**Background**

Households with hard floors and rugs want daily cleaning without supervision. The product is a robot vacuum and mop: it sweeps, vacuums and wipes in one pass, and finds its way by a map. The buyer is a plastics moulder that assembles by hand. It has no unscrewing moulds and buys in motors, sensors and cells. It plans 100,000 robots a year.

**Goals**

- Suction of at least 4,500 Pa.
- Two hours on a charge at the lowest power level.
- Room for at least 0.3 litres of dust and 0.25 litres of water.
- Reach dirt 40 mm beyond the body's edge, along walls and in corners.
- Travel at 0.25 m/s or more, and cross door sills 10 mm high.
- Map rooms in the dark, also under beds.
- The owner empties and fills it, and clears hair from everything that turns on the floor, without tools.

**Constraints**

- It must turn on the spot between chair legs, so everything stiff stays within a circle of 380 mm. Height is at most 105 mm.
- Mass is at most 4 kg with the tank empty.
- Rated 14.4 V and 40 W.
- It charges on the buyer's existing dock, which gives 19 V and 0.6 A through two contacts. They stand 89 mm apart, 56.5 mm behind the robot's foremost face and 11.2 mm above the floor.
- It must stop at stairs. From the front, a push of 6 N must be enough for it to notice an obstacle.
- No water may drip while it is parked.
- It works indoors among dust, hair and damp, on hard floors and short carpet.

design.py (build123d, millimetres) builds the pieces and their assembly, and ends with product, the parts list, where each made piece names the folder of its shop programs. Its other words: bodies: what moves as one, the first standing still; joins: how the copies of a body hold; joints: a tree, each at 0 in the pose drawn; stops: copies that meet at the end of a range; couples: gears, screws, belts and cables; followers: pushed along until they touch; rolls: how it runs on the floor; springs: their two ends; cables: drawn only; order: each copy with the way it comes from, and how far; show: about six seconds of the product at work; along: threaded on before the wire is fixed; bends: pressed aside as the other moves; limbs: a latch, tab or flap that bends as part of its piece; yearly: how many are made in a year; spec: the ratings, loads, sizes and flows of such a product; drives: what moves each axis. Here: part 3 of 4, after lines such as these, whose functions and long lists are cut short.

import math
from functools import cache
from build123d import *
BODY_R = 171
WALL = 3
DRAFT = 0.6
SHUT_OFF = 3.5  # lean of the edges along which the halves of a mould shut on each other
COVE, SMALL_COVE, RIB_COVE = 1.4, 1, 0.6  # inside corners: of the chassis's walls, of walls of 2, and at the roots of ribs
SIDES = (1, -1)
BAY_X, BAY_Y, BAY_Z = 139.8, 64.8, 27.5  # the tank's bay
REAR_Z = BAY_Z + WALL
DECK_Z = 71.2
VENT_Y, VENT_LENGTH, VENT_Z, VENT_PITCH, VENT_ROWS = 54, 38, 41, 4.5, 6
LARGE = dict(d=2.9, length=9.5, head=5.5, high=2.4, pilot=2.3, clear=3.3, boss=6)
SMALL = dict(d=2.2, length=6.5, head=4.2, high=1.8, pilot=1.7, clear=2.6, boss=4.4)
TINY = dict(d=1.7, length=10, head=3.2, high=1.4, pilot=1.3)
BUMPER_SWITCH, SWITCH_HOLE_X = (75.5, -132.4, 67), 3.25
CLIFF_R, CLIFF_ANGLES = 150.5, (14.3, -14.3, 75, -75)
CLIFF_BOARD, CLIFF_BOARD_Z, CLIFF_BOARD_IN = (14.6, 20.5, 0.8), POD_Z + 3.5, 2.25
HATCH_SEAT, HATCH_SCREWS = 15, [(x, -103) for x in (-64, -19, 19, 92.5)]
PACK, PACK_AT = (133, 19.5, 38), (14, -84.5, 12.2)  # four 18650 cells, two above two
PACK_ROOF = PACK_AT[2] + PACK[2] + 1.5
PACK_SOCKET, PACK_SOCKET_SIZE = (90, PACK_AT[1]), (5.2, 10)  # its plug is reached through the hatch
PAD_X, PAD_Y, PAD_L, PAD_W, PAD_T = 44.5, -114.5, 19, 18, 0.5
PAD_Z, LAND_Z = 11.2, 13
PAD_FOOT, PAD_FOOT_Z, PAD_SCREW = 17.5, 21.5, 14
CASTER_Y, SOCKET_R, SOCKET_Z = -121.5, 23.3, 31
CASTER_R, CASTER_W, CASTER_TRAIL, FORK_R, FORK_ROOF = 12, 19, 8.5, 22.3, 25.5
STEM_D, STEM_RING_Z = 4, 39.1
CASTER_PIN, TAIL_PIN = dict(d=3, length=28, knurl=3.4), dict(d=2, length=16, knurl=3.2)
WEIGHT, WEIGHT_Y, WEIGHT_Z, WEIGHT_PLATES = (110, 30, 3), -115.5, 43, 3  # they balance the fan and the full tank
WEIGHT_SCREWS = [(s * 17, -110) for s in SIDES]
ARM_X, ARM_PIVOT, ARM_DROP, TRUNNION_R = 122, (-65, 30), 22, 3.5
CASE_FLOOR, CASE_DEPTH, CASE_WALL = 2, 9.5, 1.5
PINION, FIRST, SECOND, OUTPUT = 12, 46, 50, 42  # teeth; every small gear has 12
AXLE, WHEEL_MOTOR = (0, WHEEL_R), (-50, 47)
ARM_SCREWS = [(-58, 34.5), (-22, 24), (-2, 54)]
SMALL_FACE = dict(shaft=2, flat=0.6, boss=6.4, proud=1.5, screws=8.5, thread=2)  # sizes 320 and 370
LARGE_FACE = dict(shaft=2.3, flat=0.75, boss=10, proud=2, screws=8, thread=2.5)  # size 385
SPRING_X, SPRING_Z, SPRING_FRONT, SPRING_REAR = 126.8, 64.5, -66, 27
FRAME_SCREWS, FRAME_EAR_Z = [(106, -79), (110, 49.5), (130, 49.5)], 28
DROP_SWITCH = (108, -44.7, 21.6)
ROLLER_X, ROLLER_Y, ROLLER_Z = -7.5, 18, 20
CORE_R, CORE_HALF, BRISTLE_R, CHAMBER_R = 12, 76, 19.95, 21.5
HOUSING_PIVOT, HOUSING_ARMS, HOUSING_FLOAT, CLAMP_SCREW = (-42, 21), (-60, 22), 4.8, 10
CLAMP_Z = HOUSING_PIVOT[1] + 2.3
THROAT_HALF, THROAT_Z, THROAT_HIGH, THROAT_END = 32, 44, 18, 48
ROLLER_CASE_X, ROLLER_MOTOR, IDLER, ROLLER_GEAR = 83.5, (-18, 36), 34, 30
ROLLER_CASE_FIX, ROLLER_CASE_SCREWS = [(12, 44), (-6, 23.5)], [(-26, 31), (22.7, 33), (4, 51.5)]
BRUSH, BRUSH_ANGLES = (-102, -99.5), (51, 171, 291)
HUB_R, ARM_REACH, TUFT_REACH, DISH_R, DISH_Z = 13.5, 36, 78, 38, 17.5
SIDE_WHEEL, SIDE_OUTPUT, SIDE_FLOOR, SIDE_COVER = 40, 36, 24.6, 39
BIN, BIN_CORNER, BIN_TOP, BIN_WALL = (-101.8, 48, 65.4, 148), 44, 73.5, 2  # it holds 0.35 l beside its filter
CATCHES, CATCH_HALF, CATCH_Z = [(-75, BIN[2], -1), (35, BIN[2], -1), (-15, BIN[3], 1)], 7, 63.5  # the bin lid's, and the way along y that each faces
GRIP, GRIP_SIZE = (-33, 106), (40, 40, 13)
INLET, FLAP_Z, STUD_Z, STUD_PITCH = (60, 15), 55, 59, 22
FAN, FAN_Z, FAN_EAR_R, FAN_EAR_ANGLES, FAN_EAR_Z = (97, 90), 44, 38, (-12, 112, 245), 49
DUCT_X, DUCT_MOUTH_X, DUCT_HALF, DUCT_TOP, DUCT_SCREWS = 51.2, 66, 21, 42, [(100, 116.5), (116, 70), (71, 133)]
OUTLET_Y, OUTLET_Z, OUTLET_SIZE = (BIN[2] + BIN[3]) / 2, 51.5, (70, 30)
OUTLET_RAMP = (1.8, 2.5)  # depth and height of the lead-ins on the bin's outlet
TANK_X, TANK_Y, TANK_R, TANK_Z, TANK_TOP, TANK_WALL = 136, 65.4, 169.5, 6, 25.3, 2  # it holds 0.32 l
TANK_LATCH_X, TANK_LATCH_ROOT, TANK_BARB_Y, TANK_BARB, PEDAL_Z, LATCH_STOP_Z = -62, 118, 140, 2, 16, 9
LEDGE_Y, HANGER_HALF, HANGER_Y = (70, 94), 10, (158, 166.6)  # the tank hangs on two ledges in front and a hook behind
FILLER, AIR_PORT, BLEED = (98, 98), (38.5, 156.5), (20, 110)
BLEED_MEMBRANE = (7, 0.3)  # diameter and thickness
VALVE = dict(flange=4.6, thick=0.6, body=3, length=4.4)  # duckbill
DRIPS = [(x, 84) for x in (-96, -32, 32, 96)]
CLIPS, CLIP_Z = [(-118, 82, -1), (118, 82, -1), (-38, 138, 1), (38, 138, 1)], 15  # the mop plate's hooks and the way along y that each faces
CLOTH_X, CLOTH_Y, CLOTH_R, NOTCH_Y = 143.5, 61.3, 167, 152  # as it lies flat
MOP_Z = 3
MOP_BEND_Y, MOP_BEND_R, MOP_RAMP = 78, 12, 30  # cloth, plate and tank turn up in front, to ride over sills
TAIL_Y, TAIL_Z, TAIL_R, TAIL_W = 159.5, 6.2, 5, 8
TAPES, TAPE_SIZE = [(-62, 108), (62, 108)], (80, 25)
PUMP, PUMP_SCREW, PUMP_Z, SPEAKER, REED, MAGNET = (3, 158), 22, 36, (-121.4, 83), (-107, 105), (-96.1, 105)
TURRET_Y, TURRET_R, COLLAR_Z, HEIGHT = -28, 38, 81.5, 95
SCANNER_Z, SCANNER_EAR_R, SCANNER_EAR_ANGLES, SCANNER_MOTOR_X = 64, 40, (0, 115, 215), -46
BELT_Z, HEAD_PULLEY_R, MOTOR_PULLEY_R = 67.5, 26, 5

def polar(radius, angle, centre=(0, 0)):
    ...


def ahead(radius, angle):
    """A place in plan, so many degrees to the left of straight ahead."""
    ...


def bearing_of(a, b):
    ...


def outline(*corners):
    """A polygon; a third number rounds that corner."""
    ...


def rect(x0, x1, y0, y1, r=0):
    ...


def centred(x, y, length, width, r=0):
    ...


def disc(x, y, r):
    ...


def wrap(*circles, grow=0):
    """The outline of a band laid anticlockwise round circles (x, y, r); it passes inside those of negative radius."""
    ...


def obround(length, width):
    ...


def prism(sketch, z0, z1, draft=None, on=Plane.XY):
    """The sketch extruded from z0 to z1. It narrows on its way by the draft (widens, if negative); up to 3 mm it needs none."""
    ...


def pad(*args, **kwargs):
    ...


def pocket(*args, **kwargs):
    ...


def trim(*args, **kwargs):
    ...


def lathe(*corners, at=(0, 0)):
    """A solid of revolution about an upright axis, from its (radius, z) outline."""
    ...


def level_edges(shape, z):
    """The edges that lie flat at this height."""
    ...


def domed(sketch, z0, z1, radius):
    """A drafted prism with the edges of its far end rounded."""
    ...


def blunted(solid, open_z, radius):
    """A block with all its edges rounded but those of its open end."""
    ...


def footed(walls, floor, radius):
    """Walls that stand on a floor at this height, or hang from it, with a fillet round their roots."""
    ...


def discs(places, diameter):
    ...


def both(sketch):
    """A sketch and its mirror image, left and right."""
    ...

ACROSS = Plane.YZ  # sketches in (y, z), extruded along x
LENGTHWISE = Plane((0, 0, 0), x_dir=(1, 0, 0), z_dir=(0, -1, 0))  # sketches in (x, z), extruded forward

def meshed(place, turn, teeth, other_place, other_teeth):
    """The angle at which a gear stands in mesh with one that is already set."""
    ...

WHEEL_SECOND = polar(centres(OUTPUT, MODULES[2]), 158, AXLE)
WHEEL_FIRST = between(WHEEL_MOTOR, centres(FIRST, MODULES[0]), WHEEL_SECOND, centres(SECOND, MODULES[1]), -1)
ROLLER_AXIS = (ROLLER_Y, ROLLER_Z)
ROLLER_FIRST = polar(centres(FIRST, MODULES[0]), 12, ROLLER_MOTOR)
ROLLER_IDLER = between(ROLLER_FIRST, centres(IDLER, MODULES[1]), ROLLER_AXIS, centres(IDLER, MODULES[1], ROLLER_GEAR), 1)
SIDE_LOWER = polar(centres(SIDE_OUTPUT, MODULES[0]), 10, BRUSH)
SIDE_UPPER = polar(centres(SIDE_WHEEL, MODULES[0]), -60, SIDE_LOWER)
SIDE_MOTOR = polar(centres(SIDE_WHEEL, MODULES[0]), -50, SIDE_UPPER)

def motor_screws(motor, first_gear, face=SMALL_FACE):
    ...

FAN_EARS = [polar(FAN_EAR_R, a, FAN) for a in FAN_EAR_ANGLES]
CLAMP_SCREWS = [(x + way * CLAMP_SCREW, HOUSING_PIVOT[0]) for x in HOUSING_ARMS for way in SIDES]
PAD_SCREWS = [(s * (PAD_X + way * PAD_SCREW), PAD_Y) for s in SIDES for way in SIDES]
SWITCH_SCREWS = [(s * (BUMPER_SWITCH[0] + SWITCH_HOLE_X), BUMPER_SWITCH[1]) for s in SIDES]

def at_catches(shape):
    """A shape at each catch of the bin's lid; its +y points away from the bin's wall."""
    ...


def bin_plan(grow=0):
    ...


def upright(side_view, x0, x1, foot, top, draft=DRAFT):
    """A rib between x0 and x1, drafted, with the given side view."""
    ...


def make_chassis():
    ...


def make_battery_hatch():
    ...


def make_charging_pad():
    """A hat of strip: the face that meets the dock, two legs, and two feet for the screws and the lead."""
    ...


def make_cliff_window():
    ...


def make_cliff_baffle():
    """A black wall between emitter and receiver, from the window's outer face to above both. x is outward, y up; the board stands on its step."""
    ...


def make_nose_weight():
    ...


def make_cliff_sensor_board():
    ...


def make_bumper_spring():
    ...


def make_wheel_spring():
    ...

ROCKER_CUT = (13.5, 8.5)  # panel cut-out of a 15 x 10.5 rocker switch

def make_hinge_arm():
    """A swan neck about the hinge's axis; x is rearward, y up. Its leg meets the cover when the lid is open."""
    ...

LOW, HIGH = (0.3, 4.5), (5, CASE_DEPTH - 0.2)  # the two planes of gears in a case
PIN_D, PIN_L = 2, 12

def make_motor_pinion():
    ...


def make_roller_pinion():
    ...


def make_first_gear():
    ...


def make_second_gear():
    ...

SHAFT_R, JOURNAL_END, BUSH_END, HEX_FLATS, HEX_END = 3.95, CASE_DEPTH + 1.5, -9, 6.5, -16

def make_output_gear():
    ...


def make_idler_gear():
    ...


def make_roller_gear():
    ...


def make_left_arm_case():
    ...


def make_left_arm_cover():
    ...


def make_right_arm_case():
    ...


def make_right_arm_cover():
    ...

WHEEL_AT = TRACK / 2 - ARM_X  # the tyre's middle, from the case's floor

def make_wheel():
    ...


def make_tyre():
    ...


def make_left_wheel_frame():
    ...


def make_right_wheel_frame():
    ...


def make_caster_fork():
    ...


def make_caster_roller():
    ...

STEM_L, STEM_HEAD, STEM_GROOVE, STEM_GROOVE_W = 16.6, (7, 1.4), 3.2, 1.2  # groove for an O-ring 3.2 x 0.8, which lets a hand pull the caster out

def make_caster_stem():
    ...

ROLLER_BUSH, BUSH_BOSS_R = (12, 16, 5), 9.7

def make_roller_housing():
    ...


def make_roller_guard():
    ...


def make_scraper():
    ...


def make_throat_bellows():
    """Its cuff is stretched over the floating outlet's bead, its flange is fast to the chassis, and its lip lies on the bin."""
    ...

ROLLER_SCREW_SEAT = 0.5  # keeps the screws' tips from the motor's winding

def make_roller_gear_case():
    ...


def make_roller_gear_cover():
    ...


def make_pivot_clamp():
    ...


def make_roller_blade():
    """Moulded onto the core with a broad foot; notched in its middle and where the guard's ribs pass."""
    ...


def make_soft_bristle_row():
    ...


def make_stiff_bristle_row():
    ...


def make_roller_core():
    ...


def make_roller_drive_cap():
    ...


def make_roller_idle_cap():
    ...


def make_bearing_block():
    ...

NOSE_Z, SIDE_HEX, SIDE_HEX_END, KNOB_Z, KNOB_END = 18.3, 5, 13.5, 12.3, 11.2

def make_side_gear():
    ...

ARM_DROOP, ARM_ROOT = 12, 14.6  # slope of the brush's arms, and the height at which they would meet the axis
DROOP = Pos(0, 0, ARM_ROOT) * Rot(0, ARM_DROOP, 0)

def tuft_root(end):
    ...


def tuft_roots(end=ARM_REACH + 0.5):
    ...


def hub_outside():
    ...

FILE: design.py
def make_side_brush():
    top = NOSE_Z - 1
    with BuildPart() as brush:
        add(lathe((0, 8.2), (5, 8.2, 0.5), (5.2, 8.8), (HUB_R - 2.2, 9.8, 3), (HUB_R, 12), (HUB_R - 0.1, top), (0, top)))
        arm = prism(outline((9, -3), (ARM_REACH, -2.4, 0.6), (ARM_REACH, 2.4, 0.6), (9, 3)), -1.5, 1.3)[0]
        add([arm.moved(Rot(0, 0, a) * DROOP) for a in BRUSH_ANGLES])
        add(tuft_roots(), mode=Mode.SUBTRACT)
        add(prism(outline((9, -3.5), (17, -0.9), (22, -0.9), (22, 0.9), (17, 0.9), (9, 3.5)), -2.4, 0)[0].moved(Rot(0, 0, 115) * DROOP))  # tab to pull it off by
        add(lathe((6.6, top + 1), (6.7, 11.2), (HUB_R - 2.3, 12, 2), (HUB_R - 2.1, top + 1)), mode=Mode.SUBTRACT)
        add(hub_outside(), mode=Mode.SUBTRACT)
        add(lathe((0, SIDE_HEX_END), (2.35, SIDE_HEX_END), (2.05, SIDE_HEX_END - 0.5), (2.05, KNOB_Z + 0.3), (2.5, KNOB_Z + 0.05), (2.5, KNOB_END - 0.3), (0, KNOB_END - 0.3)), mode=Mode.SUBTRACT)
    return brush.part


def make_brush_tuft():
    strands, high = 7, ARM_ROOT - ARM_REACH * math.sin(math.radians(ARM_DROOP))
    bend = ARM_DROOP - math.degrees(math.asin(high / (TUFT_REACH - ARM_REACH + 0.1)))
    with BuildPart() as tuft:
        add(tuft_root(ARM_REACH + 0.5))
        fan = [(ARM_REACH + 0.2, -2), (55, -2.7)]
        for k in range(strands):
            y = -6 + 12 * k / (strands - 1)
            fan += [(TUFT_REACH, y - 0.65), (TUFT_REACH, y + 0.65)] + [(TUFT_REACH - 9, (y + 1) * 0.76)] * (k < strands - 1)
        sheaf = prism(outline(*fan, (55, 2.7), (ARM_REACH + 0.2, 2)), 0, 1.1)[0]
        add(sheaf.rotate(Axis((ARM_REACH, 0, 0), (0, 1, 0)), -bend))
    return tuft.part


def felt_ring(bore, outer):
    with BuildPart() as washer:
        with BuildSketch():
            Circle(outer / 2)
            Circle(bore / 2, mode=Mode.SUBTRACT)
        extrude(amount=1)
    return washer.part


def make_felt_washer():
    return felt_ring(7, 12)


def make_roller_felt():
    return felt_ring(ROLLER_BUSH[0] - 0.2, ROLLER_BUSH[1])


# ---------------------------------------------------------------- dust bin and fan duct
FILTER, FILTER_FRAME, FILTER_PLEAT, MESH_T = (15, 77, 38.5), 3.5, 2, 1.6  # 290 cm2 of paper behind a mesh
FILTER_X, BIN_FLOOR = BIN[1] - BIN_WALL - 2.4 - FILTER[0] / 2, REAR_Z + BIN_WALL
MESH_X = FILTER_X - FILTER[0] / 2 - MESH_T
STUDS, STUD_HEAD_Y, FLAP_Y = [(ROLLER_X + k * STUD_PITCH, STUD_Z) for k in (-1, 0, 1)], BIN[2] + 0.6, BIN[2] + BIN_WALL - 0.25


def outlet_plan(grow=0):
    return centred(OUTLET_Y, OUTLET_Z, OUTLET_SIZE[0] + 2 * grow, OUTLET_SIZE[1] + 2 * grow, 2 + grow)


def outlet_core(outside):
    """The bin's outlet. Ramps on its upper and lower edges lead the duct's gasket as the bin goes in and out."""
    (deep, high), half = OUTLET_RAMP, OUTLET_SIZE[1] / 2
    face, inside = BIN[1] + 0.4, BIN[1] - 3
    edge = [(inside, half - high), (face - deep, half - high), (face + deep, half + high), (outside, half + high)]
    flare = outline(*[(x, OUTLET_Z + z) for x, z in edge], *[(x, OUTLET_Z - z) for x, z in edge[::-1]])
    return prism(outlet_plan(), outside, inside, 0, ACROSS)[0] & prism(flare, -BIN[2], -BIN[3], 0, LENGTHWISE)[0]


def inlet_cores(front):
    """The inlet, the ramp on its upper edge that leads the bellows' lip, and the sunk holes for its flap's studs."""
    holes = prism([centred(ROLLER_X, THROAT_Z, *INLET, 3.5), *discs(STUDS, 2.6)], -front, -BIN[2] - 3, 0, LENGTHWISE)
    top, half = THROAT_Z + INLET[1] / 2, INLET[0] / 2 - 4
    ramp = outline((front, top - 1), (BIN[2] + 1.8, top - 1), (BIN[2] - 0.4, top + 2.4), (front, top + 2.4))
    holes += prism(ramp, ROLLER_X - half, ROLLER_X + half, 0, ACROSS)
    return holes + prism(discs(STUDS, 4.2), -front, -STUD_HEAD_Y - 0.05, 0, LENGTHWISE)


def make_dust_bin():
    with BuildPart() as tub:
        pad(bin_plan(-1.4), REAR_Z, REAR_Z + 1.4, -45)  # leads it past its seals
        pad(bin_plan(), REAR_Z + 1.4, BIN_TOP, -DRAFT)
        pad(at_catches(rect(-CATCH_HALF, CATCH_HALF, -1, 1.4)), BIN_TOP, CATCH_Z)
        pocket(bin_plan(-BIN_WALL) + rect(BIN[1] - 8, BIN[1] - BIN_WALL, BIN[2] + BIN_WALL, BIN[3] - BIN_WALL, 1.2), BIN_FLOOR, BIN_TOP + 0.1, -DRAFT)
        fillet(level_edges(tub.part, BIN_FLOOR), 0.8)  # no wider than the gap beside the filter
        add(inlet_cores(BIN[2] - 2), mode=Mode.SUBTRACT)
        add(outlet_core(BIN[1] + 4), mode=Mode.SUBTRACT)
        pad([centred(MESH_X - 1.05, y, 1.4, 5) for y in (BIN[2] + 3.5, BIN[3] - 3.5)], BIN_TOP - 4, BIN_FLOOR - 0.1, -0.5)  # hold mesh and filter
        pad(centred(MAGNET[0] - 0.3, MAGNET[1], 9.6, 6) - centred(*MAGNET, 6.2, 3.1), BIN_FLOOR - 0.1, BIN_FLOOR + 2.8)  # the magnet's axis lies along the reed
    return tub.part


def make_inlet_flap():
    """It lies on the bin's wall and keeps the dirt in; the air swings it inward about its thin neck."""
    half = INLET[0] / 2 + 1.5
    with BuildPart() as flap:
        pad(rect(ROLLER_X - half, ROLLER_X + half, THROAT_Z - INLET[1] / 2 - 2, STUD_Z + 3, 2), -FLAP_Y, -FLAP_Y - 1, 0, LENGTHWISE)
        pocket(centred(ROLLER_X, FLAP_Z, 2 * half + 2, 2.4), -FLAP_Y - 0.6, -FLAP_Y - 1.1, 0, LENGTHWISE)
        pad(discs(STUDS, 2.7), -FLAP_Y - 0.1, -STUD_HEAD_Y, 0, LENGTHWISE)
        pad(discs(STUDS, 3.8), -STUD_HEAD_Y, 0.75 - STUD_HEAD_Y, 25, LENGTHWISE)
    return flap.part


def hanging(side_view):
    """At each catch, a leg under the bin's lid with this side view."""
    width = prism(rect(-CATCH_HALF, CATCH_HALF, -10, 10), BIN_TOP, CATCH_Z - 8, SHUT_OFF)[0]
    return at_catches(prism(side_view, -10, 10, 0, ACROSS)[0] & width)


def make_bin_lid():
    length, width, deep = GRIP_SIZE
    top, barb = BIN_TOP + BIN_WALL, CATCH_Z - 0.15
    grip = lambda grow: centred(*GRIP, length + 2 * grow, width + 2 * grow, 6 + grow)
    # a leg with a barb of 1, and a flared end for the thumb
    leg = outline((1.7, BIN_TOP), (1.6, barb), (0.6, barb), (0.6, barb - 0.5), (1.6, barb - 3), (3.2, barb - 6), (4.4, barb - 6), (4.4, barb - 5.2), (3.1, barb - 2.6), (3, BIN_TOP))
    with BuildPart() as lid:
        pad(bin_plan(0.4) + at_catches(rect(-CATCH_HALF - 3, CATCH_HALF + 3, -2, 3, 1)), BIN_TOP, top)
        pocket(at_catches(rect(-CATCH_HALF, CATCH_HALF, -0.1, 1.7)), BIN_TOP, top)
        add(hanging(leg))
        pad(bin_plan(-3.8) - bin_plan(-5.2), BIN_TOP + 0.1, BIN_TOP - 2)  # carries the gasket
        add(footed(domed(grip(BIN_WALL), BIN_TOP + 0.1, top - deep - 1.8, SMALL_COVE + BIN_WALL), BIN_TOP, SMALL_COVE))
        halves = grip(0) - centred(*GRIP, length + 1, 2)  # a finger's room on each side of the rib that it is lifted by
        halves = [f.fillet_2d(1.3, f.vertices().filter_by(lambda v: abs(v.Y - GRIP[1]) < 2)) for f in halves.faces()]
        add(domed(halves, top, top - deep, SMALL_COVE), mode=Mode.SUBTRACT)
    return lid.part


def flat_seal(plan, thick):
    """A foam seal as it is cut; fitted, it is squeezed by about a third."""
    with BuildPart() as seal:
        pad(plan, 0, thick, 0)
    return seal.part


def make_bin_gasket():
    return flat_seal(bin_plan(-0.8) - bin_plan(-3.8), 2)


def make_filter_gasket():
    _, width, high = FILTER
    return flat_seal(centred(0, 0, width, high, 1) - centred(0, 0, width - 2 * FILTER_FRAME, high - 2 * FILTER_FRAME, 1), 4)


def duct_mouth(grow=0):
    """The box behind the bin's outlet; it narrows toward the rear."""
    x0, half = DUCT_X - grow, OUTLET_SIZE[0] / 2 + 3.5 + grow
    x1 = DUCT_MOUTH_X + grow
    return outline((x0, OUTLET_Y - half), (x1, OUTLET_Y - half), (x1, 125), (x1 - 5, OUTLET_Y + half), (x0, OUTLET_Y + half))


def duct_run(grow=0):
    """From the mouth to under the fan."""
    r = DUCT_HALF + grow
    return disc(*FAN, r) + rect(60, FAN[0], FAN[1] - r, FAN[1] + r)


def duct_plan(grow=0):
    return duct_run(grow) + duct_mouth(grow)


def make_fan_duct():
    under, top = DUCT_TOP - 2, DECK_Z - 0.7
    ears = prism([wrap((*p, 4), (*FAN, 12)) for p in FAN_EARS + DUCT_SCREWS], DUCT_TOP, under - 1, 0)
    with BuildPart() as duct:
        pad(duct_mouth(), DUCT_TOP, top)
        fillet([e for e in level_edges(duct.part, top) if (e @ 0.5).X > DUCT_MOUTH_X - 4], SMALL_COVE + 2)
        pad(duct_plan(), DUCT_TOP, REAR_Z + 1.3)
        x, z = DUCT_MOUTH_X, DUCT_TOP
        pad(outline((x + 2, z), (x, z, SMALL_COVE), polar(2, 90 + DRAFT, (x, z)), (x - 1, z + 2), (x - 1, z - 1), (x + 2, z - 1)), DUCT_HALF - 0.1 - FAN[1], 0.1 - DUCT_HALF - FAN[1], 0, LENGTHWISE)
        pad([wrap((*p, 4), (*FAN, 12)) for p in FAN_EARS + DUCT_SCREWS], under, DUCT_TOP)
        add([footed(prism(duct_run(), DUCT_TOP, under - 4), under, RIB_COVE)[0] & ear for ear in ears])
        add(footed(prism(discs(FAN_EARS, SMALL["boss"]), FAN_EAR_Z, DUCT_TOP - 0.1, -DRAFT), DUCT_TOP, RIB_COVE))
        add(domed(duct_run(-2), REAR_Z - 0.1, under, SMALL_COVE), mode=Mode.SUBTRACT)
        add(blunted(prism(duct_mouth(-2), REAR_Z - 0.1, top - 2)[0], REAR_Z - 0.1, SMALL_COVE), mode=Mode.SUBTRACT)
        pocket(outlet_plan(), DUCT_X - 1, DUCT_X + 3, 0, ACROSS)
        pocket([disc(*FAN, 15), *discs(DUCT_SCREWS, SMALL["clear"])], under - 0.1, DUCT_TOP + 0.1)
        pocket(discs(FAN_EARS, SMALL["pilot"]), FAN_EAR_Z, DUCT_TOP - 0.1, 0)
    return duct.part


def make_duct_gasket():
    return flat_seal(outlet_plan(3) - outlet_plan(), 4.5)


def make_duct_floor_gasket():
    return flat_seal(duct_plan() - duct_plan(-3.2), 2)


def make_fan_seat():
    return flat_seal(disc(0, 0, 20) - disc(0, 0, 15), 3)


def foam_block(length, width, thick):
    with BuildPart() as block:
        with BuildSketch():
            RectangleRounded(length, width, 1.5)
        extrude(amount=thick)
    return block.part


def make_exhaust_foam():
    return foam_block(44, 28, 5)


def make_battery_pad():
    return foam_block(80, 16, 2)


# ---------------------------------------------------------------- tank and mop
def tank_plan(grow=0, half=TANK_X):
    return disc(0, 0, TANK_R + grow) & rect(-half - grow, half + grow, TANK_Y - grow, 200, 4 + grow)


def latch_gap(grow=0):
    return rect(TANK_LATCH_X - 9.5 - grow, TANK_LATCH_X + 9.5 + grow, TANK_LATCH_ROOT - 1 - grow, 190, 2 + grow)


def water_plan(inset=0):
    """The room inside the tank, with its corners rounded."""
    plan = (tank_plan(-TANK_WALL - inset) - latch_gap(TANK_WALL + inset)).face()
    corners = [v for v in plan.vertices() if math.hypot(v.X, v.Y) > TANK_R - TANK_WALL - inset - 0.01 and v.Y > TANK_Y]
    return plan.fillet_2d(2 - inset, corners)


def mop_line(z):
    """A side view of all above the line that runs at this height and turns up in front."""
    bend, r = (MOP_BEND_Y, MOP_BEND_R), MOP_BEND_R - z
    return wrap((*bend, r), (200, MOP_BEND_R, r), (200, 80, r), (*polar(60, 180 - MOP_RAMP, bend), r))


def at_clips(sketch):
    """A sketch at each of the mop plate's hooks; its +y is the way that the hook faces."""
    return [sketch.moved(Pos(x, y, 0) * Rot(0, 0, 90 - 90 * way)) for x, y, way in CLIPS]


def latch_stop():
    return centred(TANK_LATCH_X, TANK_BARB_Y + 9, 21, 2.4)


def filler_plan(grow=0, tab=18):
    """The plug's flange with its tab."""
    return wrap((0, 0, 10.8), (-tab, 0, 4), grow=grow)

def make_water_tank():
    floor = TANK_Z + TANK_WALL
    tail = lambda grow: outline((-30 - grow, 175), (-22 - grow, NOTCH_Y - grow, 3 + grow), (22 + grow, NOTCH_Y - grow, 3 + grow), (30 + grow, 175))
    with BuildPart(mode=Mode.PRIVATE) as water:
        pad(water_plan(), TANK_TOP + 0.1, floor - 1)
        trim(mop_line(floor), -150, 150, 0, ACROSS)
        walls = [e for f in water.faces() if abs(f.normal_at().Z) < 0.1 for e in f.edges()]
        fillet([e for f in water.faces() if f.normal_at().Z < -0.5 for e in f.edges() if e in walls], SMALL_COVE)
        add(footed(prism(tail(TANK_WALL), TANK_Z, 12.5 + TANK_WALL), floor, SMALL_COVE), mode=Mode.SUBTRACT)
        fillet([e for e in level_edges(water.part, 12.5 + TANK_WALL) if (e @ 0.5).Y > TANK_R - 2 * TANK_WALL], SMALL_COVE)
    with BuildPart() as tank:
        pad(tank_plan() - latch_gap(), TANK_TOP, TANK_Z - 1)
        trim(mop_line(TANK_Z), -150, 150, 0, ACROSS)
        add(water.part, mode=Mode.SUBTRACT)
        add(domed(tail(0), TANK_Z - 0.1, 12.5, SMALL_COVE), mode=Mode.SUBTRACT)
        add(footed(prism(centred(0, 104, 1.8, 44), floor - 0.1, TANK_TOP), floor, RIB_COVE))  # baffle
        pad(latch_stop(), LATCH_STOP_Z, TANK_Z)

        # dry shafts, each with a ledge for a hook of the mop plate
        add(footed(prism(at_clips(rect(-5.4, 5.4, -4.7, 3.2, 1.5)), TANK_TOP, floor - 0.1, -DRAFT), floor, RIB_COVE))
        pocket(at_clips(rect(-3.7, 3.7, -3, 0.15, RIB_COVE)), CLIP_Z, TANK_Z - 0.1, -DRAFT)
        pocket(at_clips(rect(-3.7, 3.7, -3, 1.5, RIB_COVE)), CLIP_Z, TANK_TOP + 0.1, -DRAFT)

        # four outlets, each shielding a duckbill valve
        pad(discs(DRIPS, 5.2), TANK_Z + 0.1, MOP_Z + 0.2)
        pocket(discs(DRIPS, VALVE["body"] - 0.1), MOP_Z, floor + 0.1, 0)
    return tank.part


TANK_COVER_TOP = BAY_Z - 0.2
AIR_VALVE_Z = TANK_COVER_TOP - VALVE["thick"] - 0.05


def pedal_block():
    """Its sides and its lip lean, for the steel that reaches down to it."""
    top, foot = TANK_TOP + 1.3, PEDAL_Z - 1.6
    plan = rect(TANK_LATCH_X - 7.5, TANK_LATCH_X + 7.5, TANK_BARB_Y, 175) & disc(0, 0, TANK_R + 2)
    return prism(plan, top, foot, SHUT_OFF)[0] & prism(rect(-200, 200, TANK_BARB_Y + 3, 200), top, foot)[0]


def make_tank_cover():
    top, x, y, (tip, post) = TANK_COVER_TOP, TANK_LATCH_X, TANK_BARB_Y, HANGER_Y
    with BuildPart() as cover:
        pad(tank_plan(0, TANK_X + 3.2) - rect(x - 8.5, x + 8.5, TANK_LATCH_ROOT, 190, 1), TANK_TOP, top)
        chamfer([e for e in level_edges(cover.part, top) if math.hypot((e @ 0.5).X, (e @ 0.5).Y) < TANK_R - 0.1 and (e @ 0.5).Y < TANK_LATCH_ROOT - 1], 0.6)  # clears the fillet in the bay
        lead_in = outline((TANK_Y - 1, TANK_TOP - 0.1), (TANK_Y + 6.5, TANK_TOP - 0.1), (TANK_Y - 1, TANK_TOP + 1.2))
        add([prism(lead_in, s * (TANK_X + 0.1), s * 145, 0, ACROSS)[0] for s in SIDES], mode=Mode.SUBTRACT)

        # the latch: a finger presses the pedal down with 3 N, and draws the tank out by the pedal's lip
        add(pedal_block())
        pocket(rect(x - 8, x + 8, y + 4.7, 175) & disc(0, 0, TANK_R - 0.3), PEDAL_Z, top, -DRAFT)
        pocket(rect(x - 8, x + 8, y + 8, 175), PEDAL_Z + 3, top, 0)
        pad(rect(x - 7, x + 7, TANK_LATCH_ROOT - 1, y + 4.6), top - 1.6, top)
        pad(outline((y - 3, top - 0.1), (y + 2.1, top - 0.1), (y + 2.05, BAY_Z + TANK_BARB), (y + 1.2, BAY_Z + TANK_BARB)), x - 5.5, x + 5.5, 0, ACROSS)

        # the hook that hangs the tank's rear on the chassis
        under, over = REAR_Z + 0.1, REAR_Z + 2.5
        hanger = outline((post, top - 0.1), (post + 2.3, top - 0.1), (post + 2.2, over), (tip, over), (tip, over - 1), (tip + 4, under), (post, under))
        add(upright(hanger, -HANGER_HALF, HANGER_HALF, top - 0.1, over))

        pad(water_plan(0.15) - water_plan(1.35), TANK_TOP + 0.1, TANK_TOP - 1.5)  # locates it for welding
        pad(filler_plan(2.2, 24).moved(Pos(*FILLER, 0)), TANK_TOP + 0.1, top - 4.6)
        pocket(filler_plan(0.4, 24).moved(Pos(*FILLER, 0)), top + 0.1, top - 2)
        pocket([disc(*FILLER, 8)], top, top - 4.7, 0)
        pad(disc(*AIR_PORT, 2.7), TANK_TOP + 0.1, TANK_TOP - 1.2)
        pocket(disc(*AIR_PORT, VALVE["flange"] / 2 + 0.1), top + 0.1, AIR_VALVE_Z)
        pocket(disc(*AIR_PORT, VALVE["body"] / 2 - 0.05), top, TANK_TOP - 1.3, 0)
        pocket(disc(*BLEED, 1), top + 0.1, TANK_TOP - 0.1)  # lets out air that warms; a membrane beneath holds the water
    return cover.part


def make_filler_plug():
    with BuildPart() as plug:
        pad(filler_plan(), 0, 1.8)
        add(lathe((8.35, 0.1), (8.35, -2.7), (8.7, -3.1), (7.4, -4.6), (6, -4.6), (5.9, 0.1)))
    return plug.part


def make_air_nozzle():
    """A grommet in the chassis: its bead seals on the tank's cover, and the pump's hose is pushed into its socket."""
    bead = [(1, 0.6), (2.5, 0.6), (3, -0.7), (3.6, -0.7), (4.3, 0.4), (4.3, WALL / 2)]
    with BuildPart() as nozzle:
        add(lathe(*bead, (3.05, WALL / 2), (3.05, WALL), (4.5, WALL), (4.5, WALL + 1.5), (3, WALL + 1.5), (2.9, WALL + 6), (1.6, WALL + 6), (1.6, WALL + 1), (1, WALL + 1)))
    return nozzle.part


def cloth_plan(grow=0, half=CLOTH_X, front=CLOTH_Y):
    """A segment of the body's circle, with round corners and a notch for the tail roller."""
    corner = polar(CLOTH_R - 20, math.degrees(math.acos((half - 20) / (CLOTH_R - 20))))
    left = [(half - 6, front + 6, 6), (*corner, 20), (0, 0, CLOTH_R), (*polar(CLOTH_R - 14, 74.5), 14), (17, NOTCH_Y + 14, -14)]
    return wrap(*left, *[(-x, y, r) for x, y, r in reversed(left)], grow=grow)


def plate_hooks(side_view):
    """At each hook of the mop plate, a post with this side view and leaning sides."""
    return at_clips(upright(side_view, -2.4, 2.4, MOP_Z - 0.1, CLIP_Z + 3, SHUT_OFF))


def hook_windows():
    """Through these the mould forms the undersides of the barbs."""
    tip, foot = (0.75, CLIP_Z + 0.65), MOP_Z - 0.1
    return plate_hooks(outline((-0.1, foot), (tip[0] + (tip[1] - foot) * math.tan(math.radians(SHUT_OFF)), foot), tip, (-0.1, tip[1])))


def make_mop_plate():
    side = outline((-1.6, TANK_Z - 0.1), (-0.1, TANK_Z - 0.1), (0, CLIP_Z - 0.1), (0.75, CLIP_Z + 0.65), (0.7, CLIP_Z + 1), (-0.4, CLIP_Z + 3), (-1.3, CLIP_Z + 3))
    with BuildPart() as plate:
        pad(cloth_plan(2.3, TANK_X - 2.3, TANK_Y + 2.3), MOP_Z, CLIP_Z)
        trim(mop_line(MOP_Z), -150, 150, 0, ACROSS)
        pocket(mop_line(TANK_Z), -150, 150, 0, ACROSS)
        pad(outline((-17, NOTCH_Y + 1), (17, NOTCH_Y + 1), (12.5, TAIL_Y + 4, 2), (-12.5, TAIL_Y + 4, 2)), MOP_Z, TANK_Z)
        pad([rect(*sorted((s * 4, s * 7.5)), NOTCH_Y + 1, TAIL_Y + 3.6) for s in SIDES], TANK_Z - 0.1, TAIL_Z + 2.6)
        pocket(rect(-TAIL_W / 2 - 0.4, TAIL_W / 2 + 0.4, TAIL_Y - TAIL_R - 0.8, 170), MOP_Z - 0.1, 10)
        pocket(disc(TAIL_Y, TAIL_Z, 0.99), -8, 8.5, 0, ACROSS)
        pocket(rect(8, 80, TAIL_Y - 1.6, TAIL_Y + 1.6), MOP_Z + 2, TANK_Z)  # the pin's way in
        pocket([centred(*p, TAPE_SIZE[0] + 1, TAPE_SIZE[1] + 1, 2) for p in TAPES], MOP_Z, MOP_Z + 1)
        pocket(discs(DRIPS, 6.6), TANK_Z, MOP_Z)
        add(hook_windows(), mode=Mode.SUBTRACT)
        add(plate_hooks(side))
    return plate.part


MOP_BEND_L = math.radians(MOP_RAMP) * (MOP_BEND_R - MOP_Z / 2)


def turned_up(plan, z0, z1):
    """Cloth that is cut flat to this plan and lies along the plate."""
    axis = Axis((0, MOP_BEND_Y, MOP_BEND_R), (-1, 0, 0))
    flat = prism(plan & rect(-200, 200, MOP_BEND_Y, 200), z0, z1, 0)
    bend = [Solid.revolve(face, MOP_RAMP, axis) for solid in flat for face in solid.faces() if face.center().Y < MOP_BEND_Y + 0.01]
    front = prism(plan & rect(-200, 200, 0, MOP_BEND_Y - MOP_BEND_L), z0, z1, 0)
    return flat + bend + [solid.moved(Pos(0, MOP_BEND_L, 0)).rotate(axis, MOP_RAMP) for solid in front]


def make_mop_cloth():
    with BuildPart() as cloth:
        add(turned_up(cloth_plan(-2.2), 0, MOP_Z))
    return cloth.part


def make_cloth_binding():
    with BuildPart() as binding:
        add(turned_up(cloth_plan() - cloth_plan(-2.2), 0.1, MOP_Z - 0.2))
    return binding.part


def make_fastening_tape():
    return foam_block(*TAPE_SIZE, 0.5)


# ---------------------------------------------------------------- bought parts
def tapping_screw(d, length, head, high, **_):
    with BuildPart() as screw:
        add(lathe((0, -length), (0.1 * d, -length), (d / 2, 0.8 * d - length), (d / 2, 0), (head / 2, 0), (head / 2, high, 0.5 * high), (0, high)))
        pocket(centred(0, 0, 0.55 * head, 0.13 * head) + centred(0, 0, 0.13 * head, 0.55 * head), high, 0.4 * high)
    return screw.part


def make_large_screw():
    return tapping_screw(**LARGE)


def make_small_screw():
    return tapping_screw(**SMALL)


def pan_screw(d, length, high):
    with BuildPart() as screw:
        add(lathe((0, -length), (d / 2 - 0.25, -length), (d / 2, 0.25 - length), (d / 2, 0), (d, 0), (d, high, high / 2), (0, high)))
        pocket(centred(0, 0, 1.1 * d, 0.25 * d) + centred(0, 0, 0.25 * d, 1.1 * d), high, 0.4 * high)
    return screw.part


def dowel(d, length):
    with BuildPart() as pin:
        Cylinder(d / 2, length, align=(Align.CENTER, Align.CENTER, Align.MIN))
        chamfer(pin.edges().filter_by(GeomType.CIRCLE), d / 10)
    return pin.part


def axle_pin(d, length, knurl):
    """Smooth where the roller runs; only the end that goes in last is knurled."""
    r, ridge = d / 2, d / 2 + 0.03
    with BuildPart() as pin:
        add(lathe((0, 0), (r - 0.3, 0), (r, 0.3), (r, length - knurl), (ridge, length - knurl + 0.2), (ridge, length - 0.3), (r - 0.3, length), (0, length)))
    return pin.part


def make_duckbill_valve():
    """Its flange stands on z = 0 and its beak points down. It opens at about 2 kPa; the full tank's head is 0.2."""
    flange, thick, r, length = VALVE["flange"] / 2, VALVE["thick"], VALVE["body"] / 2, VALVE["length"]
    with BuildPart() as valve:
        add(lathe((0.9, thick), (flange, thick), (flange, 0), (r, 0), (r, -length), (0, -length), (0, 1 - length), (0.9, 2.4 - length)))
        pocket(both(outline((r + 0.1, 2 - length), (0.3, -length), (0.3, -length - 1), (r + 0.1, -length - 1))), -2, 2, 0, LENGTHWISE)
        pocket(centred(0, 0, 0.1, 2), -length - 0.1, 1.5 - length)
    return valve.part


def make_bleed_membrane():
    diameter, thick = BLEED_MEMBRANE
    with BuildPart() as membrane:
        Cylinder(diameter / 2, thick, align=(Align.CENTER, Align.CENTER, Align.MIN))
    return membrane.part


def ring(bore, outer, high):
    with BuildPart() as part:
        with BuildSketch():
            Circle(outer / 2)
            Circle(bore / 2, mode=Mode.SUBTRACT)
        extrude(amount=high)
    return part.part


def make_caster_ring():
    with BuildPart() as o_ring:
        Torus(STEM_GROOVE / 2 + 0.4, 0.4)
    return o_ring.part


def motor_can(diameter, length, face, encoder=False):
    """A brushed motor; its face lies on z = 0 and its shaft points to +z."""
    bore, boss = face["shaft"] / 2 + 0.02, face["boss"] / 2
    with BuildPart() as can:
        add(lathe((bore, face["proud"]), (boss, face["proud"]), (boss, 0), (diameter / 2, 0, 0.8), (diameter / 2, 2 - length), (diameter / 2 - 0.4, 2 - length), (diameter / 2 - 0.4, -length), (bore, -length)))
        pocket([disc(s * face["screws"], 0, face["thread"] / 2) for s in SIDES], 0, -3)
        pad([centred(0, s * (diameter / 2 - 3), 2, 0.5) for s in SIDES], 0.1 - length, -length - 2.5)
        if encoder:
            pad(disc(0, 0, diameter / 2 - 1) - disc(0, 0, 2), -length - 1.5, -length - 2.7)
            pad(centred(8.6, 0, 3, 4), -length - 2.6, -length - 5.6)  # Hall sensor
    return can.part


def motor_shaft(length, reach, face, encoder=False):
    with BuildPart() as shaft:
        pad(disc(0, 0, face["shaft"] / 2), reach, -length - (5.5 if encoder else 0.5), 0)
        pocket(rect(face["flat"], 2, -2, 2), reach, reach - 4.1, 0)
        if encoder:
            pad(disc(0, 0, 6.5), -length - 3.4, -length - 5.8)  # eight-pole magnet
    return shaft.part


WHEEL_CAN, ROLLER_CAN, SIDE_CAN = (24.4, 30.8, SMALL_FACE), (27.7, 37.8, LARGE_FACE), (24.4, 18.4, SMALL_FACE)
SCROLL_AT, SCROLL_R, SCROLL_HIGH, SPOUT = (2, -1), 32, 15, (39, -33, -13)


def make_fan_housing():
    scroll = lambda w: disc(*SCROLL_AT, SCROLL_R - w) + rect(SCROLL_AT[0], SPOUT[0] + w, SPOUT[1] + w, SPOUT[2] - w)
    ears = [polar(FAN_EAR_R, a) for a in FAN_EAR_ANGLES]
    with BuildPart() as housing:
        pad(scroll(0), 0, SCROLL_HIGH, 0)
        pad([wrap((*p, 3.6), (0, 0, 10)) for p in ears], FAN_EAR_Z - FAN_Z, FAN_EAR_Z - FAN_Z + 2)
        add(lathe((0, SCROLL_HIGH), (19, SCROLL_HIGH), (19, 24.5, 2), (0, 24.5)))  # the motor and its driver
        pocket(scroll(1.5), 1.5, SCROLL_HIGH - 1.5, 0)
        pocket(disc(0, 0, 14), -0.1, 1.6)
        pocket(discs(ears, SMALL["clear"]), 0, SCROLL_HIGH, 0)
        pocket(disc(0, 0, 1.55), SCROLL_HIGH - 2, 22, 0)
    return housing.part


def make_fan_impeller():
    with BuildPart() as impeller:
        pad(disc(0, 0, 26), 11.4, 12.6)
        pad(disc(0, 0, 26) - disc(0, 0, 14), 2.2, 3.2)
        vane = outline(polar(13, 0), polar(19.5, -22), polar(25.5, -38), polar(25.7, -35), polar(19.9, -19), polar(13.4, 4))
        pad([vane.moved(Rot(0, 0, 40 * k)) for k in range(9)], 3.1, 11.5, 0)
        add(lathe((0, 6), (2.5, 6), (6, 11.5), (1.5, 11.5), (1.5, 21.9), (0, 21.9)))
    return impeller.part


def make_scanner_base():
    ears = [polar(SCANNER_EAR_R, a) for a in SCANNER_EAR_ANGLES]
    with BuildPart() as base:
        pad(wrap((0, 0, 32.5), (SCANNER_MOTOR_X, 0, 13)), -5, 0, 0)
        pad([wrap((*p, 3.8), (0, 0, 14)) for p in ears], -2, 0)
        pad(disc(0, 0, 9.95), 0, 8, 0)  # the post for the head's bearing, with the coils and the light link
        pad(disc(SCANNER_MOTOR_X, 0, 12.2), -5, -17.5, 0)  # its motor
        pad(centred(18, -20, 10, 5), -5, -9, 0)  # socket
        pocket(discs(ears, SMALL["clear"]), -2.1, 0.1)
        pocket(disc(SCANNER_MOTOR_X, 0, 1.03), 0.1, -15, 0)
    return base.part


def pulley(radius, z):
    """The outline of a rim with a groove for the round belt."""
    return [(radius + 0.4, z - 1.8), (radius + 0.4, z - 1.1), (radius - 0.75, z - 0.7), (radius - 0.75, z + 0.7), (radius + 0.4, z + 1.1), (radius + 0.4, z + 1.8)]


def make_scanner_head():
    top, eye = HEIGHT - 3.5 - SCANNER_Z, 85.5 - SCANNER_Z
    with BuildPart() as head:
        add(lathe((10, 0.2), (20, 0.2), *pulley(HEAD_PULLEY_R, BELT_Z - SCANNER_Z), (30, 8), (30, top, 1.5), (0, top), (0, 8.2), (10, 8.2)))
        pocket([disc(-10, eye, 2.4), disc(9, eye, 3.4)], 31, 24, 0, LENGTHWISE)  # laser and lens
    return head.part


def make_scanner_pulley():
    z = BELT_Z - SCANNER_Z
    with BuildPart() as wheel:
        add(lathe((0, -14.9), (1, -14.9), (1, z - 1.8), *pulley(MOTOR_PULLEY_R, z), (0, z + 1.8)))
    return wheel.part


def make_scanner_belt():
    with BuildPart() as belt:
        path = wrap((0, 0, HEAD_PULLEY_R), (SCANNER_MOTOR_X, 0, MOTOR_PULLEY_R)).outer_wire()
        with BuildSketch(Plane(path @ 0, z_dir=path % 0)):
            Circle(0.75)
        sweep(path=path)
    return belt.part


def obstacle_sensor(size, eyes):
    """It hangs by two ears at z = 0 and looks along -y."""
    length, depth, high = size
    with BuildPart() as sensor:
        pad(centred(0, 0, length, depth, 2), 0, -high, 0)
        pad(obround(length + 17, 7), 0, -2)
        pocket([disc(s * (length / 2 + 5), 0, SMALL["clear"] / 2) for s in SIDES], 0.1, -2.1)
        pocket([disc(x, -high / 2, 3.2) for x in eyes], depth / 2, depth / 2 - 1.5, 0, LENGTHWISE)
    return sensor.part


def make_battery_pack():
    length, width, high = PACK
    with BuildPart() as pack:
        pad(wrap((0, width / 2, width / 2), (0, high - width / 2, width / 2)), -length / 2, length / 2, 0, ACROSS)
    return pack.part


def make_battery_socket():
    """Panel housing of a three-pole connector of 3 mm pitch; its flange lies on z = 0, its mouth points down."""
    thick, wide = PACK_SOCKET_SIZE
    with BuildPart() as socket:
        pad(centred(0, 0, thick, wide), 2, -15, 0)
        pad(centred(0, 0, thick, wide + 4), 0, 1.2)
        pocket(centred(0, 0, thick - 1.2, wide - 1.2), -15, -5.5, 0)
        pocket(centred(0, 0, thick + 1, wide - 1.6) - centred(0, 0, thick + 1, wide - 4), -0.1, -5, 0)
        pad([outline((s * (wide / 2 - 0.1), -WALL - 0.1), (s * (wide / 2 + 0.7), -WALL - 0.1), (s * (wide / 2 - 0.1), -WALL - 3)) for s in SIDES], -1.5, 1.5, 0, ACROSS)  # barbs
    return socket.part


def make_battery_plug():
    thick, wide = PACK_SOCKET_SIZE
    with BuildPart() as plug:
        pad(centred(0, 0, thick - 1.24, wide - 1.24), -15, -5.6, 0)
        pad(centred(0, 0, thick - 0.6, wide), -15, -20, 0)
    return plug.part


def filter_frame(depth):
    _, width, high = FILTER
    pad(centred(0, 0, depth, width), 0, high, 0)
    pocket(centred(0, high / 2, width - 2 * FILTER_FRAME, high - 2 * FILTER_FRAME), -depth, depth, 0, ACROSS)


def make_filter():
    depth, width, high = FILTER
    flanks = int(2 * (width - 2 * FILTER_FRAME + 2) / FILTER_PLEAT)
    folds = [((-1) ** k * (depth / 2 - 1), (k - flanks / 2) * FILTER_PLEAT / 2) for k in range(flanks + 1)]
    with BuildPart() as element:
        filter_frame(depth)
        pad(outline(*[(x - 0.8, y) for x, y in folds], *[(x + 0.8, y) for x, y in reversed(folds)]), 1, high - 1, 0)
    return element.part


def make_mesh_filter():
    _, width, high = FILTER
    with BuildPart() as mesh:
        filter_frame(MESH_T)
        pad([centred(0, 0, 0.3, width - 2), *[centred(0, s * width / 6, MESH_T, 1.5) for s in SIDES]], 1, high - 1, 0)
    return mesh.part


def make_magnet():
    with BuildPart() as magnet:
        Cylinder(3, 3, align=(Align.CENTER, Align.CENTER, Align.MIN))
    return magnet.part


def make_reed_switch():
    with BuildPart() as switch:
        pad(centred(0, 0, 4, 16, 0.8), 0, 4, 0)
    return switch.part


def make_air_pump():
    with BuildPart() as pump:
        pad(obround(2 * PUMP_SCREW + 6, 7), 0, 2)
        pad(centred(8, 0, 18, 12, 1.5), 0, 18, 0)
        pad(wrap((0, 6, 6), (0, 10, 6)), -18, 0, 0, ACROSS)
        pad(disc(12, 0, 1.5), 17, 22, 0)
        pocket([disc(s * PUMP_SCREW, 0, SMALL["clear"] / 2) for s in SIDES], -0.1, 2.1)
    return pump.part


def make_loudspeaker():
    with BuildPart() as speaker:
        add(lathe((0, 0), (14, 0), (14, 5), (12.5, 5), (4, 3), (0, 3.8)))
    return speaker.part


def make_switch_case():
    """Subminiature microswitch, 12.8 x 6.5 x 5.8: the origin lies between its holes, the lever toward +y."""
    with BuildPart() as case:
        pad(rect(-6.4, 6.4, -1.5, 5) - [disc(s * SWITCH_HOLE_X, 0, 1) for s in SIDES], -2.9, 2.9, 0)
        pad([centred(x, -3.2, 0.5, 3.6) for x in (-5.08, 0, 5.08)], -0.6, 0.6)
        pad(disc(*LEVER_AT, 0.62), -2.9, 2.9, 0)
        pocket(disc(*LEVER_AT, 0.8), -1.7, 1.7, 0)
        pocket(disc(*LEVER_AT, 0.4), -2.5, 2.5, 0)
    return case.part


LEVER_AT, LEVER_L, LEVER_LIFT = (-5.4, 5.3), 16, 12.5  # the long lever overhangs the case, and bends if it is pressed too far


def make_switch_lever():
    with BuildPart() as lever:
        pad(rect(0, LEVER_L, -0.15, 0.15).moved(Pos(*LEVER_AT, 0) * Rot(0, 0, LEVER_LIFT)), -1.6, 1.6, 0)
        pad(disc(*LEVER_AT, 0.35), -2.4, 2.4, 0)
    return lever.part


ROCKER_RIM, ROCKER_DEPTH, ROCKER_TAB, ROCKER_TABS, ROCKER_TILT = (15, 10.5, 1.5), 10.5, 6, (0, 5), 11


def make_rocker_switch_housing():
    (length, width), rim = ROCKER_CUT, ROCKER_RIM[2]
    end = length / 2 - 0.2
    with BuildPart() as housing:
        pad(centred(0, 0, *ROCKER_RIM[:2], 1), 0, rim)
        pad(centred(0, 0, length - 0.3, width - 0.3), 0, -ROCKER_DEPTH, 0)
        pad(both(outline((end, -1.6), (end + 0.75, -2.4), (end, -6.8))), -1.9, 1.9, 0, LENGTHWISE)  # snap wedges
        pocket(centred(0, 0, length - 2.3, width - 1.7), rim, -4, 0)
        pocket(disc(0, rim / 2, 0.65), 0.4 - width / 2, width / 2 - 0.4, 0, LENGTHWISE)
        pad([centred(x, 0, 0.8, 2.8) for x in ROCKER_TABS], -ROCKER_DEPTH, -ROCKER_DEPTH - ROCKER_TAB, 0)
    return housing.part


def make_rocker_switch_rocker():
    """About its pivot."""
    r, half, top = ROCKER_CUT[0] / 2 - 1.3, ROCKER_CUT[1] / 2 - 1, ROCKER_RIM[2] / 2 + 0.3
    ends = top + r * math.tan(math.radians(ROCKER_TILT))
    with BuildPart() as rocker:
        pad(disc(0, 0, r) & outline((0, top), (-r - 0.1, ends), (-r - 0.1, -2), (r + 0.1, -2), (r + 0.1, ends)), -half, half, 0, LENGTHWISE)
        pad(disc(0, 0, 0.6), -half - 0.55, half + 0.55, 0, LENGTHWISE)
    return rocker.part


def make_key_switch():
    with BuildPart() as switch:
        pad(centred(0, 0, 6, 6), 0, 3.5, 0)
        pad(disc(0, 0, 1.75), 3.4, 4.3)
    return switch.part


# ---------------------------------------------------------------- assembly
def at(place, z, turn=0):
    return Pos(place[0], place[1], z) * Rot(0, 0, turn)


def under(place, z, turn=0):
    """Upside down: a screw driven from below."""
    return at(place, z, turn) * Rot(180, 0, 0)


def sideways(s, x, place, turn=0):
    """With its z pointing out to the left (s = 1) or right, at (y, z) = place."""
    return Location(Plane((s * x, *place), x_dir=(0, s, 0), z_dir=(s, 0, 0))) * Rot(0, 0, turn if s > 0 else 180 - turn)


def in_arms(place, height=0, turn=0):
    return [sideways(s, ARM_X + height, place, turn) for s in SIDES]


def in_roller_case(place, height=0, turn=0):
    return sideways(1, ROLLER_CASE_X + height, place, turn)


def train(*stages):
    """The angle of each gear, from the output back to the motor. A stage: (place, teeth, next place, its teeth)."""
    turns = [0]
    for place, teeth, other, other_teeth in stages:
        turns.append(meshed(place, turns[-1], teeth, other, other_teeth))
    return turns


WHEEL_TURNS = train((AXLE, OUTPUT, WHEEL_SECOND, PINION), (WHEEL_SECOND, SECOND, WHEEL_FIRST, PINION), (WHEEL_FIRST, FIRST, WHEEL_MOTOR, PINION))
ROLLER_TURNS = train((ROLLER_AXIS, ROLLER_GEAR, ROLLER_IDLER, IDLER), (ROLLER_IDLER, IDLER, ROLLER_FIRST, PINION), (ROLLER_FIRST, FIRST, ROLLER_MOTOR, PINION))
SIDE_TURNS = train((BRUSH, SIDE_OUTPUT, SIDE_LOWER, PINION), (SIDE_LOWER, SIDE_WHEEL, SIDE_UPPER, PINION), (SIDE_UPPER, SIDE_WHEEL, SIDE_MOTOR, PINION))
SWITCHES = [Location(Plane((s * DROP_SWITCH[0], *DROP_SWITCH[1:]), x_dir=(s, 0, 0), z_dir=(0, -s, 0))) for s in SIDES]
SWITCHES += [Location(Plane((s * BUMPER_SWITCH[0], *BUMPER_SWITCH[1:]), x_dir=(s, 0, 0), z_dir=(0, 0, -s))) for s in SIDES]
ROLLER_MOTOR_PLACE = in_roller_case(ROLLER_MOTOR, -CASE_FLOOR, bearing_of(ROLLER_MOTOR, ROLLER_FIRST) + 90)
SIDE_MOTOR_PLACE = under(SIDE_MOTOR, SIDE_COVER + CASE_FLOOR, bearing_of(SIDE_MOTOR, SIDE_UPPER) + 90)
CASTER_AXLE = (CASTER_Y + CASTER_TRAIL, CASTER_R)
IDLE_END = CORE_HALF - ROLLER_X
VENT_ANGLE = math.degrees(math.asin(VENT_Y / (BODY_R - WALL)))

if __name__ == "__main__":
    large, small, motor_screw = make_large_screw(), make_small_screw(), pan_screw(2, 4, 1.6)
    pin, pinion, first_gear = dowel(PIN_D, PIN_L), make_motor_pinion(), make_first_gear()
    second_gear, output_gear, side_gear, wheel, tyre = make_second_gear(), make_output_gear(), make_side_gear(), make_wheel(), make_tyre()
    wheel_can, wheel_shaft, bush = motor_can(*WHEEL_CAN, True), motor_shaft(WHEEL_CAN[1], 6.4, SMALL_FACE, True), ring(8, 12, 8)
    wheel_spring, bumper_spring, clamp, contact = make_wheel_spring(), make_bumper_spring(), make_pivot_clamp(), make_charging_pad()
    cliff_window, cliff_board, switch, lever = make_cliff_window(), make_cliff_sensor_board(), make_switch_case(), make_switch_lever()
    blade, soft_row, stiff_row, tuft = make_roller_blade(), make_soft_bristle_row(), make_stiff_bristle_row(), make_brush_tuft()
    hinge_arm, key_switch, tape = make_hinge_arm(), make_key_switch(), make_fastening_tape()
    baffle, weight, valve, magnet = make_cliff_baffle(), make_nose_weight(), make_duckbill_valve(), make_magnet()
    home, roller, scanner = Location(), Pos(ROLLER_X, ROLLER_Y, ROLLER_Z), at((0, TURRET_Y), SCANNER_Z)
    rearward = Rot(-90, 0, 0)
    wheel_motor_turn = bearing_of(WHEEL_MOTOR, WHEEL_FIRST) + 90
    cover_seat = CASE_DEPTH + CASE_FLOOR - 0.6
    assembly = Compound(children=[
        home * make_chassis(),  # Chassis-1
        home * make_battery_hatch(),  # Battery hatch-1
        *[under(p, HATCH_SEAT - 1.6) * small for p in HATCH_SCREWS],  # Hatch screw
        Pos(*PACK_AT) * make_battery_pack(),  # Battery-1
        at(PACK_SOCKET, PACK_ROOF + WALL) * make_battery_socket(),  # Battery socket-1
        at(PACK_SOCKET, PACK_ROOF + WALL) * make_battery_plug(),  # Battery plug-1
        at(PACK_AT, PACK_ROOF - 2) * make_battery_pad(),  # Battery pad-1
        *[at((s * PAD_X, PAD_Y), PAD_Z) * contact for s in SIDES],  # Charging pad
        *[at(p, PAD_FOOT_Z + PAD_T) * small for p in PAD_SCREWS],  # Pad screw
        *[at(ahead(CLIFF_R, a), 0, a) * cliff_window for a in CLIFF_ANGLES],  # Cliff window
        *[at(ahead(CLIFF_R, a), 0, a - 90) * Rot(90, 0, 0) * baffle for a in CLIFF_ANGLES],  # Cliff baffle
        *[at(ahead(CLIFF_R - CLIFF_BOARD_IN, a), CLIFF_BOARD_Z + CLIFF_BOARD[1] / 2, a) * Rot(90, 0, 0) * cliff_board for a in CLIFF_ANGLES],  # Cliff sensor board
        *[place * switch for place in SWITCHES],  # Microswitch
        *[place * lever for place in SWITCHES],  # Microswitch lever
        *[under(p, BUMPER_SWITCH[2] - 2.9) * tapping_screw(**TINY) for p in SWITCH_SCREWS],  # Switch screw
        at((0, CASTER_Y), 0) * make_caster_fork(),  # Caster fork-1
        at((0, CASTER_Y), FORK_ROOF) * make_caster_stem(),  # Caster stem-1
        at((0, CASTER_Y), STEM_RING_Z + 0.4) * make_caster_ring(),  # Caster ring-1
        sideways(1, 0, CASTER_AXLE) * make_caster_roller(),  # Caster roller-1
        sideways(1, -CASTER_PIN["length"] / 2, CASTER_AXLE) * axle_pin(**CASTER_PIN),  # Caster pin-1
        *[Pos(0, WEIGHT_Y, WEIGHT_Z + k * WEIGHT[2]) * weight for k in range(WEIGHT_PLATES)],  # Nose weight
        *[at(p, WEIGHT_Z + WEIGHT_PLATES * WEIGHT[2]) * tapping_screw(**LARGE | {"length": 16}) for p in WEIGHT_SCREWS],  # Weight screw
        Plane.YZ.offset(ARM_X).location * make_left_arm_case(),  # Left arm case-1
        Plane.YZ.offset(ARM_X).location * make_left_arm_cover(),  # Left arm cover-1
        Plane.YZ.offset(-ARM_X).location * make_right_arm_case(),  # Right arm case-1
        Plane.YZ.offset(-ARM_X).location * make_right_arm_cover(),  # Right arm cover-1
        *[sideways(s, ARM_X + cover_seat, p) * small for s in SIDES for p in ARM_SCREWS],  # Arm screw
        *[place * wheel_can for place in in_arms(WHEEL_MOTOR, -CASE_FLOOR, wheel_motor_turn)],  # Wheel motor
        *[place * wheel_shaft for place in in_arms(WHEEL_MOTOR, -CASE_FLOOR, WHEEL_TURNS[3])],  # Wheel motor rotor
        *[sideways(s, ARM_X, p) * motor_screw for s in SIDES for p in motor_screws(WHEEL_MOTOR, WHEEL_FIRST)],  # Motor screw
        *[place * pinion for place in in_arms(WHEEL_MOTOR, LOW[0], WHEEL_TURNS[3])],  # Motor pinion
        *[place * first_gear for place in in_arms(WHEEL_FIRST, 0, WHEEL_TURNS[2])],  # First gear
        *[place * second_gear for place in in_arms(WHEEL_SECOND, 0, WHEEL_TURNS[1])],  # Second gear
        *[place * output_gear for place in in_arms(AXLE)],  # Output gear
        *[sideways(s, ARM_X - 1.25, p) * pin for s in SIDES for p in (WHEEL_FIRST, WHEEL_SECOND)],  # Gear pin
        *[place * bush for place in in_arms(AXLE, BUSH_END)],  # Axle bush
        *[place * wheel for place in in_arms(AXLE, WHEEL_AT)],  # Wheel
        *[place * tyre for place in in_arms(AXLE, WHEEL_AT)],  # Tyre
        *[place * Rot(180, 0, 0) * large for place in in_arms(AXLE, HEX_END - 1.5)],  # Wheel screw
        home * make_left_wheel_frame(),  # Left wheel frame-1
        home * make_right_wheel_frame(),  # Right wheel frame-1
        *[at((s * x, y), FRAME_EAR_Z + 2.4) * large for s in SIDES for x, y in FRAME_SCREWS],  # Frame screw
        *[Pos(s * SPRING_X, SPRING_FRONT + 1.5, SPRING_Z) * rearward * wheel_spring for s in SIDES],  # Wheel spring
        home * make_roller_housing(),  # Roller housing-1
        *[at((x, HOUSING_PIVOT[0]), CLAMP_Z) * clamp for x in HOUSING_ARMS],  # Pivot clamp
        *[at(p, CLAMP_Z + 1) * small for p in CLAMP_SCREWS],  # Clamp screw
        home * make_throat_bellows(),  # Throat bellows-1
        home * make_roller_guard(),  # Roller guard-1
        Pos(ROLLER_X, 0, 0) * make_scraper(),  # Scraper-1
        in_roller_case((0, 0)) * make_roller_gear_case(),  # Roller gear case-1
        in_roller_case((0, 0)) * make_roller_gear_cover(),  # Roller gear cover-1
        in_roller_case(ROLLER_AXIS, -1 - ROLLER_BUSH[2]) * ring(*ROLLER_BUSH),  # Roller bush-1
        in_roller_case(ROLLER_AXIS, -2 - ROLLER_BUSH[2]) * make_roller_felt(),  # Roller felt-1
        *[in_roller_case(p) * small for p in ROLLER_CASE_FIX],  # Gear case screw
        *[in_roller_case(p, cover_seat) * small for p in ROLLER_CASE_SCREWS],  # Gear cover screw
        ROLLER_MOTOR_PLACE * motor_can(*ROLLER_CAN),  # Roller motor-1
        in_roller_case(ROLLER_MOTOR, -CASE_FLOOR, ROLLER_TURNS[3]) * motor_shaft(ROLLER_CAN[1], 6.4, LARGE_FACE),  # Roller motor rotor-1
        *[in_roller_case(p, ROLLER_SCREW_SEAT) * pan_screw(2.5, 5, 2.1) for p in motor_screws(ROLLER_MOTOR, ROLLER_FIRST, LARGE_FACE)],  # Roller motor screw

        in_roller_case(ROLLER_MOTOR, LOW[0], ROLLER_TURNS[3]) * make_roller_pinion(),  # Roller pinion-1
        in_roller_case(ROLLER_FIRST, 0, ROLLER_TURNS[2]) * first_gear,  # First gear-3
        in_roller_case(ROLLER_IDLER, 0, ROLLER_TURNS[1]) * make_idler_gear(),  # Idler gear-1
        in_roller_case(ROLLER_AXIS) * make_roller_gear(),  # Roller gear-1
        *[in_roller_case(p, -1.25) * pin for p in (ROLLER_FIRST, ROLLER_IDLER)],  # Gear pin
        roller * make_roller_core(),  # Roller core-1
        *[roller * Rot(turn, 0, 0) * blade for turn in (0, 180)],  # Roller blade
        *[roller * Rot(turn, 0, 0) * soft_row for turn in (0, 180)],  # Soft bristle row
        *[roller * Rot(turn, 0, 0) * stiff_row for turn in (0, 180)],  # Stiff bristle row
        sideways(1, ROLLER_X + CORE_HALF, ROLLER_AXIS) * make_roller_drive_cap(),  # Roller drive cap-1
        sideways(-1, IDLE_END, ROLLER_AXIS) * make_roller_idle_cap(),  # Roller idle cap-1
        sideways(-1, IDLE_END - 1.6, ROLLER_AXIS) * dowel(3, 10),  # Roller pin-1
        sideways(-1, IDLE_END + 5.4, ROLLER_AXIS) * ring(3, 4.3, 3),  # Roller bearing inner ring-1
        sideways(-1, IDLE_END + 5.4, ROLLER_AXIS) * ring(4.4, 7, 3),  # Roller bearing outer ring-1
        sideways(-1, IDLE_END, ROLLER_AXIS, 180) * make_bearing_block(),  # Bearing block-1
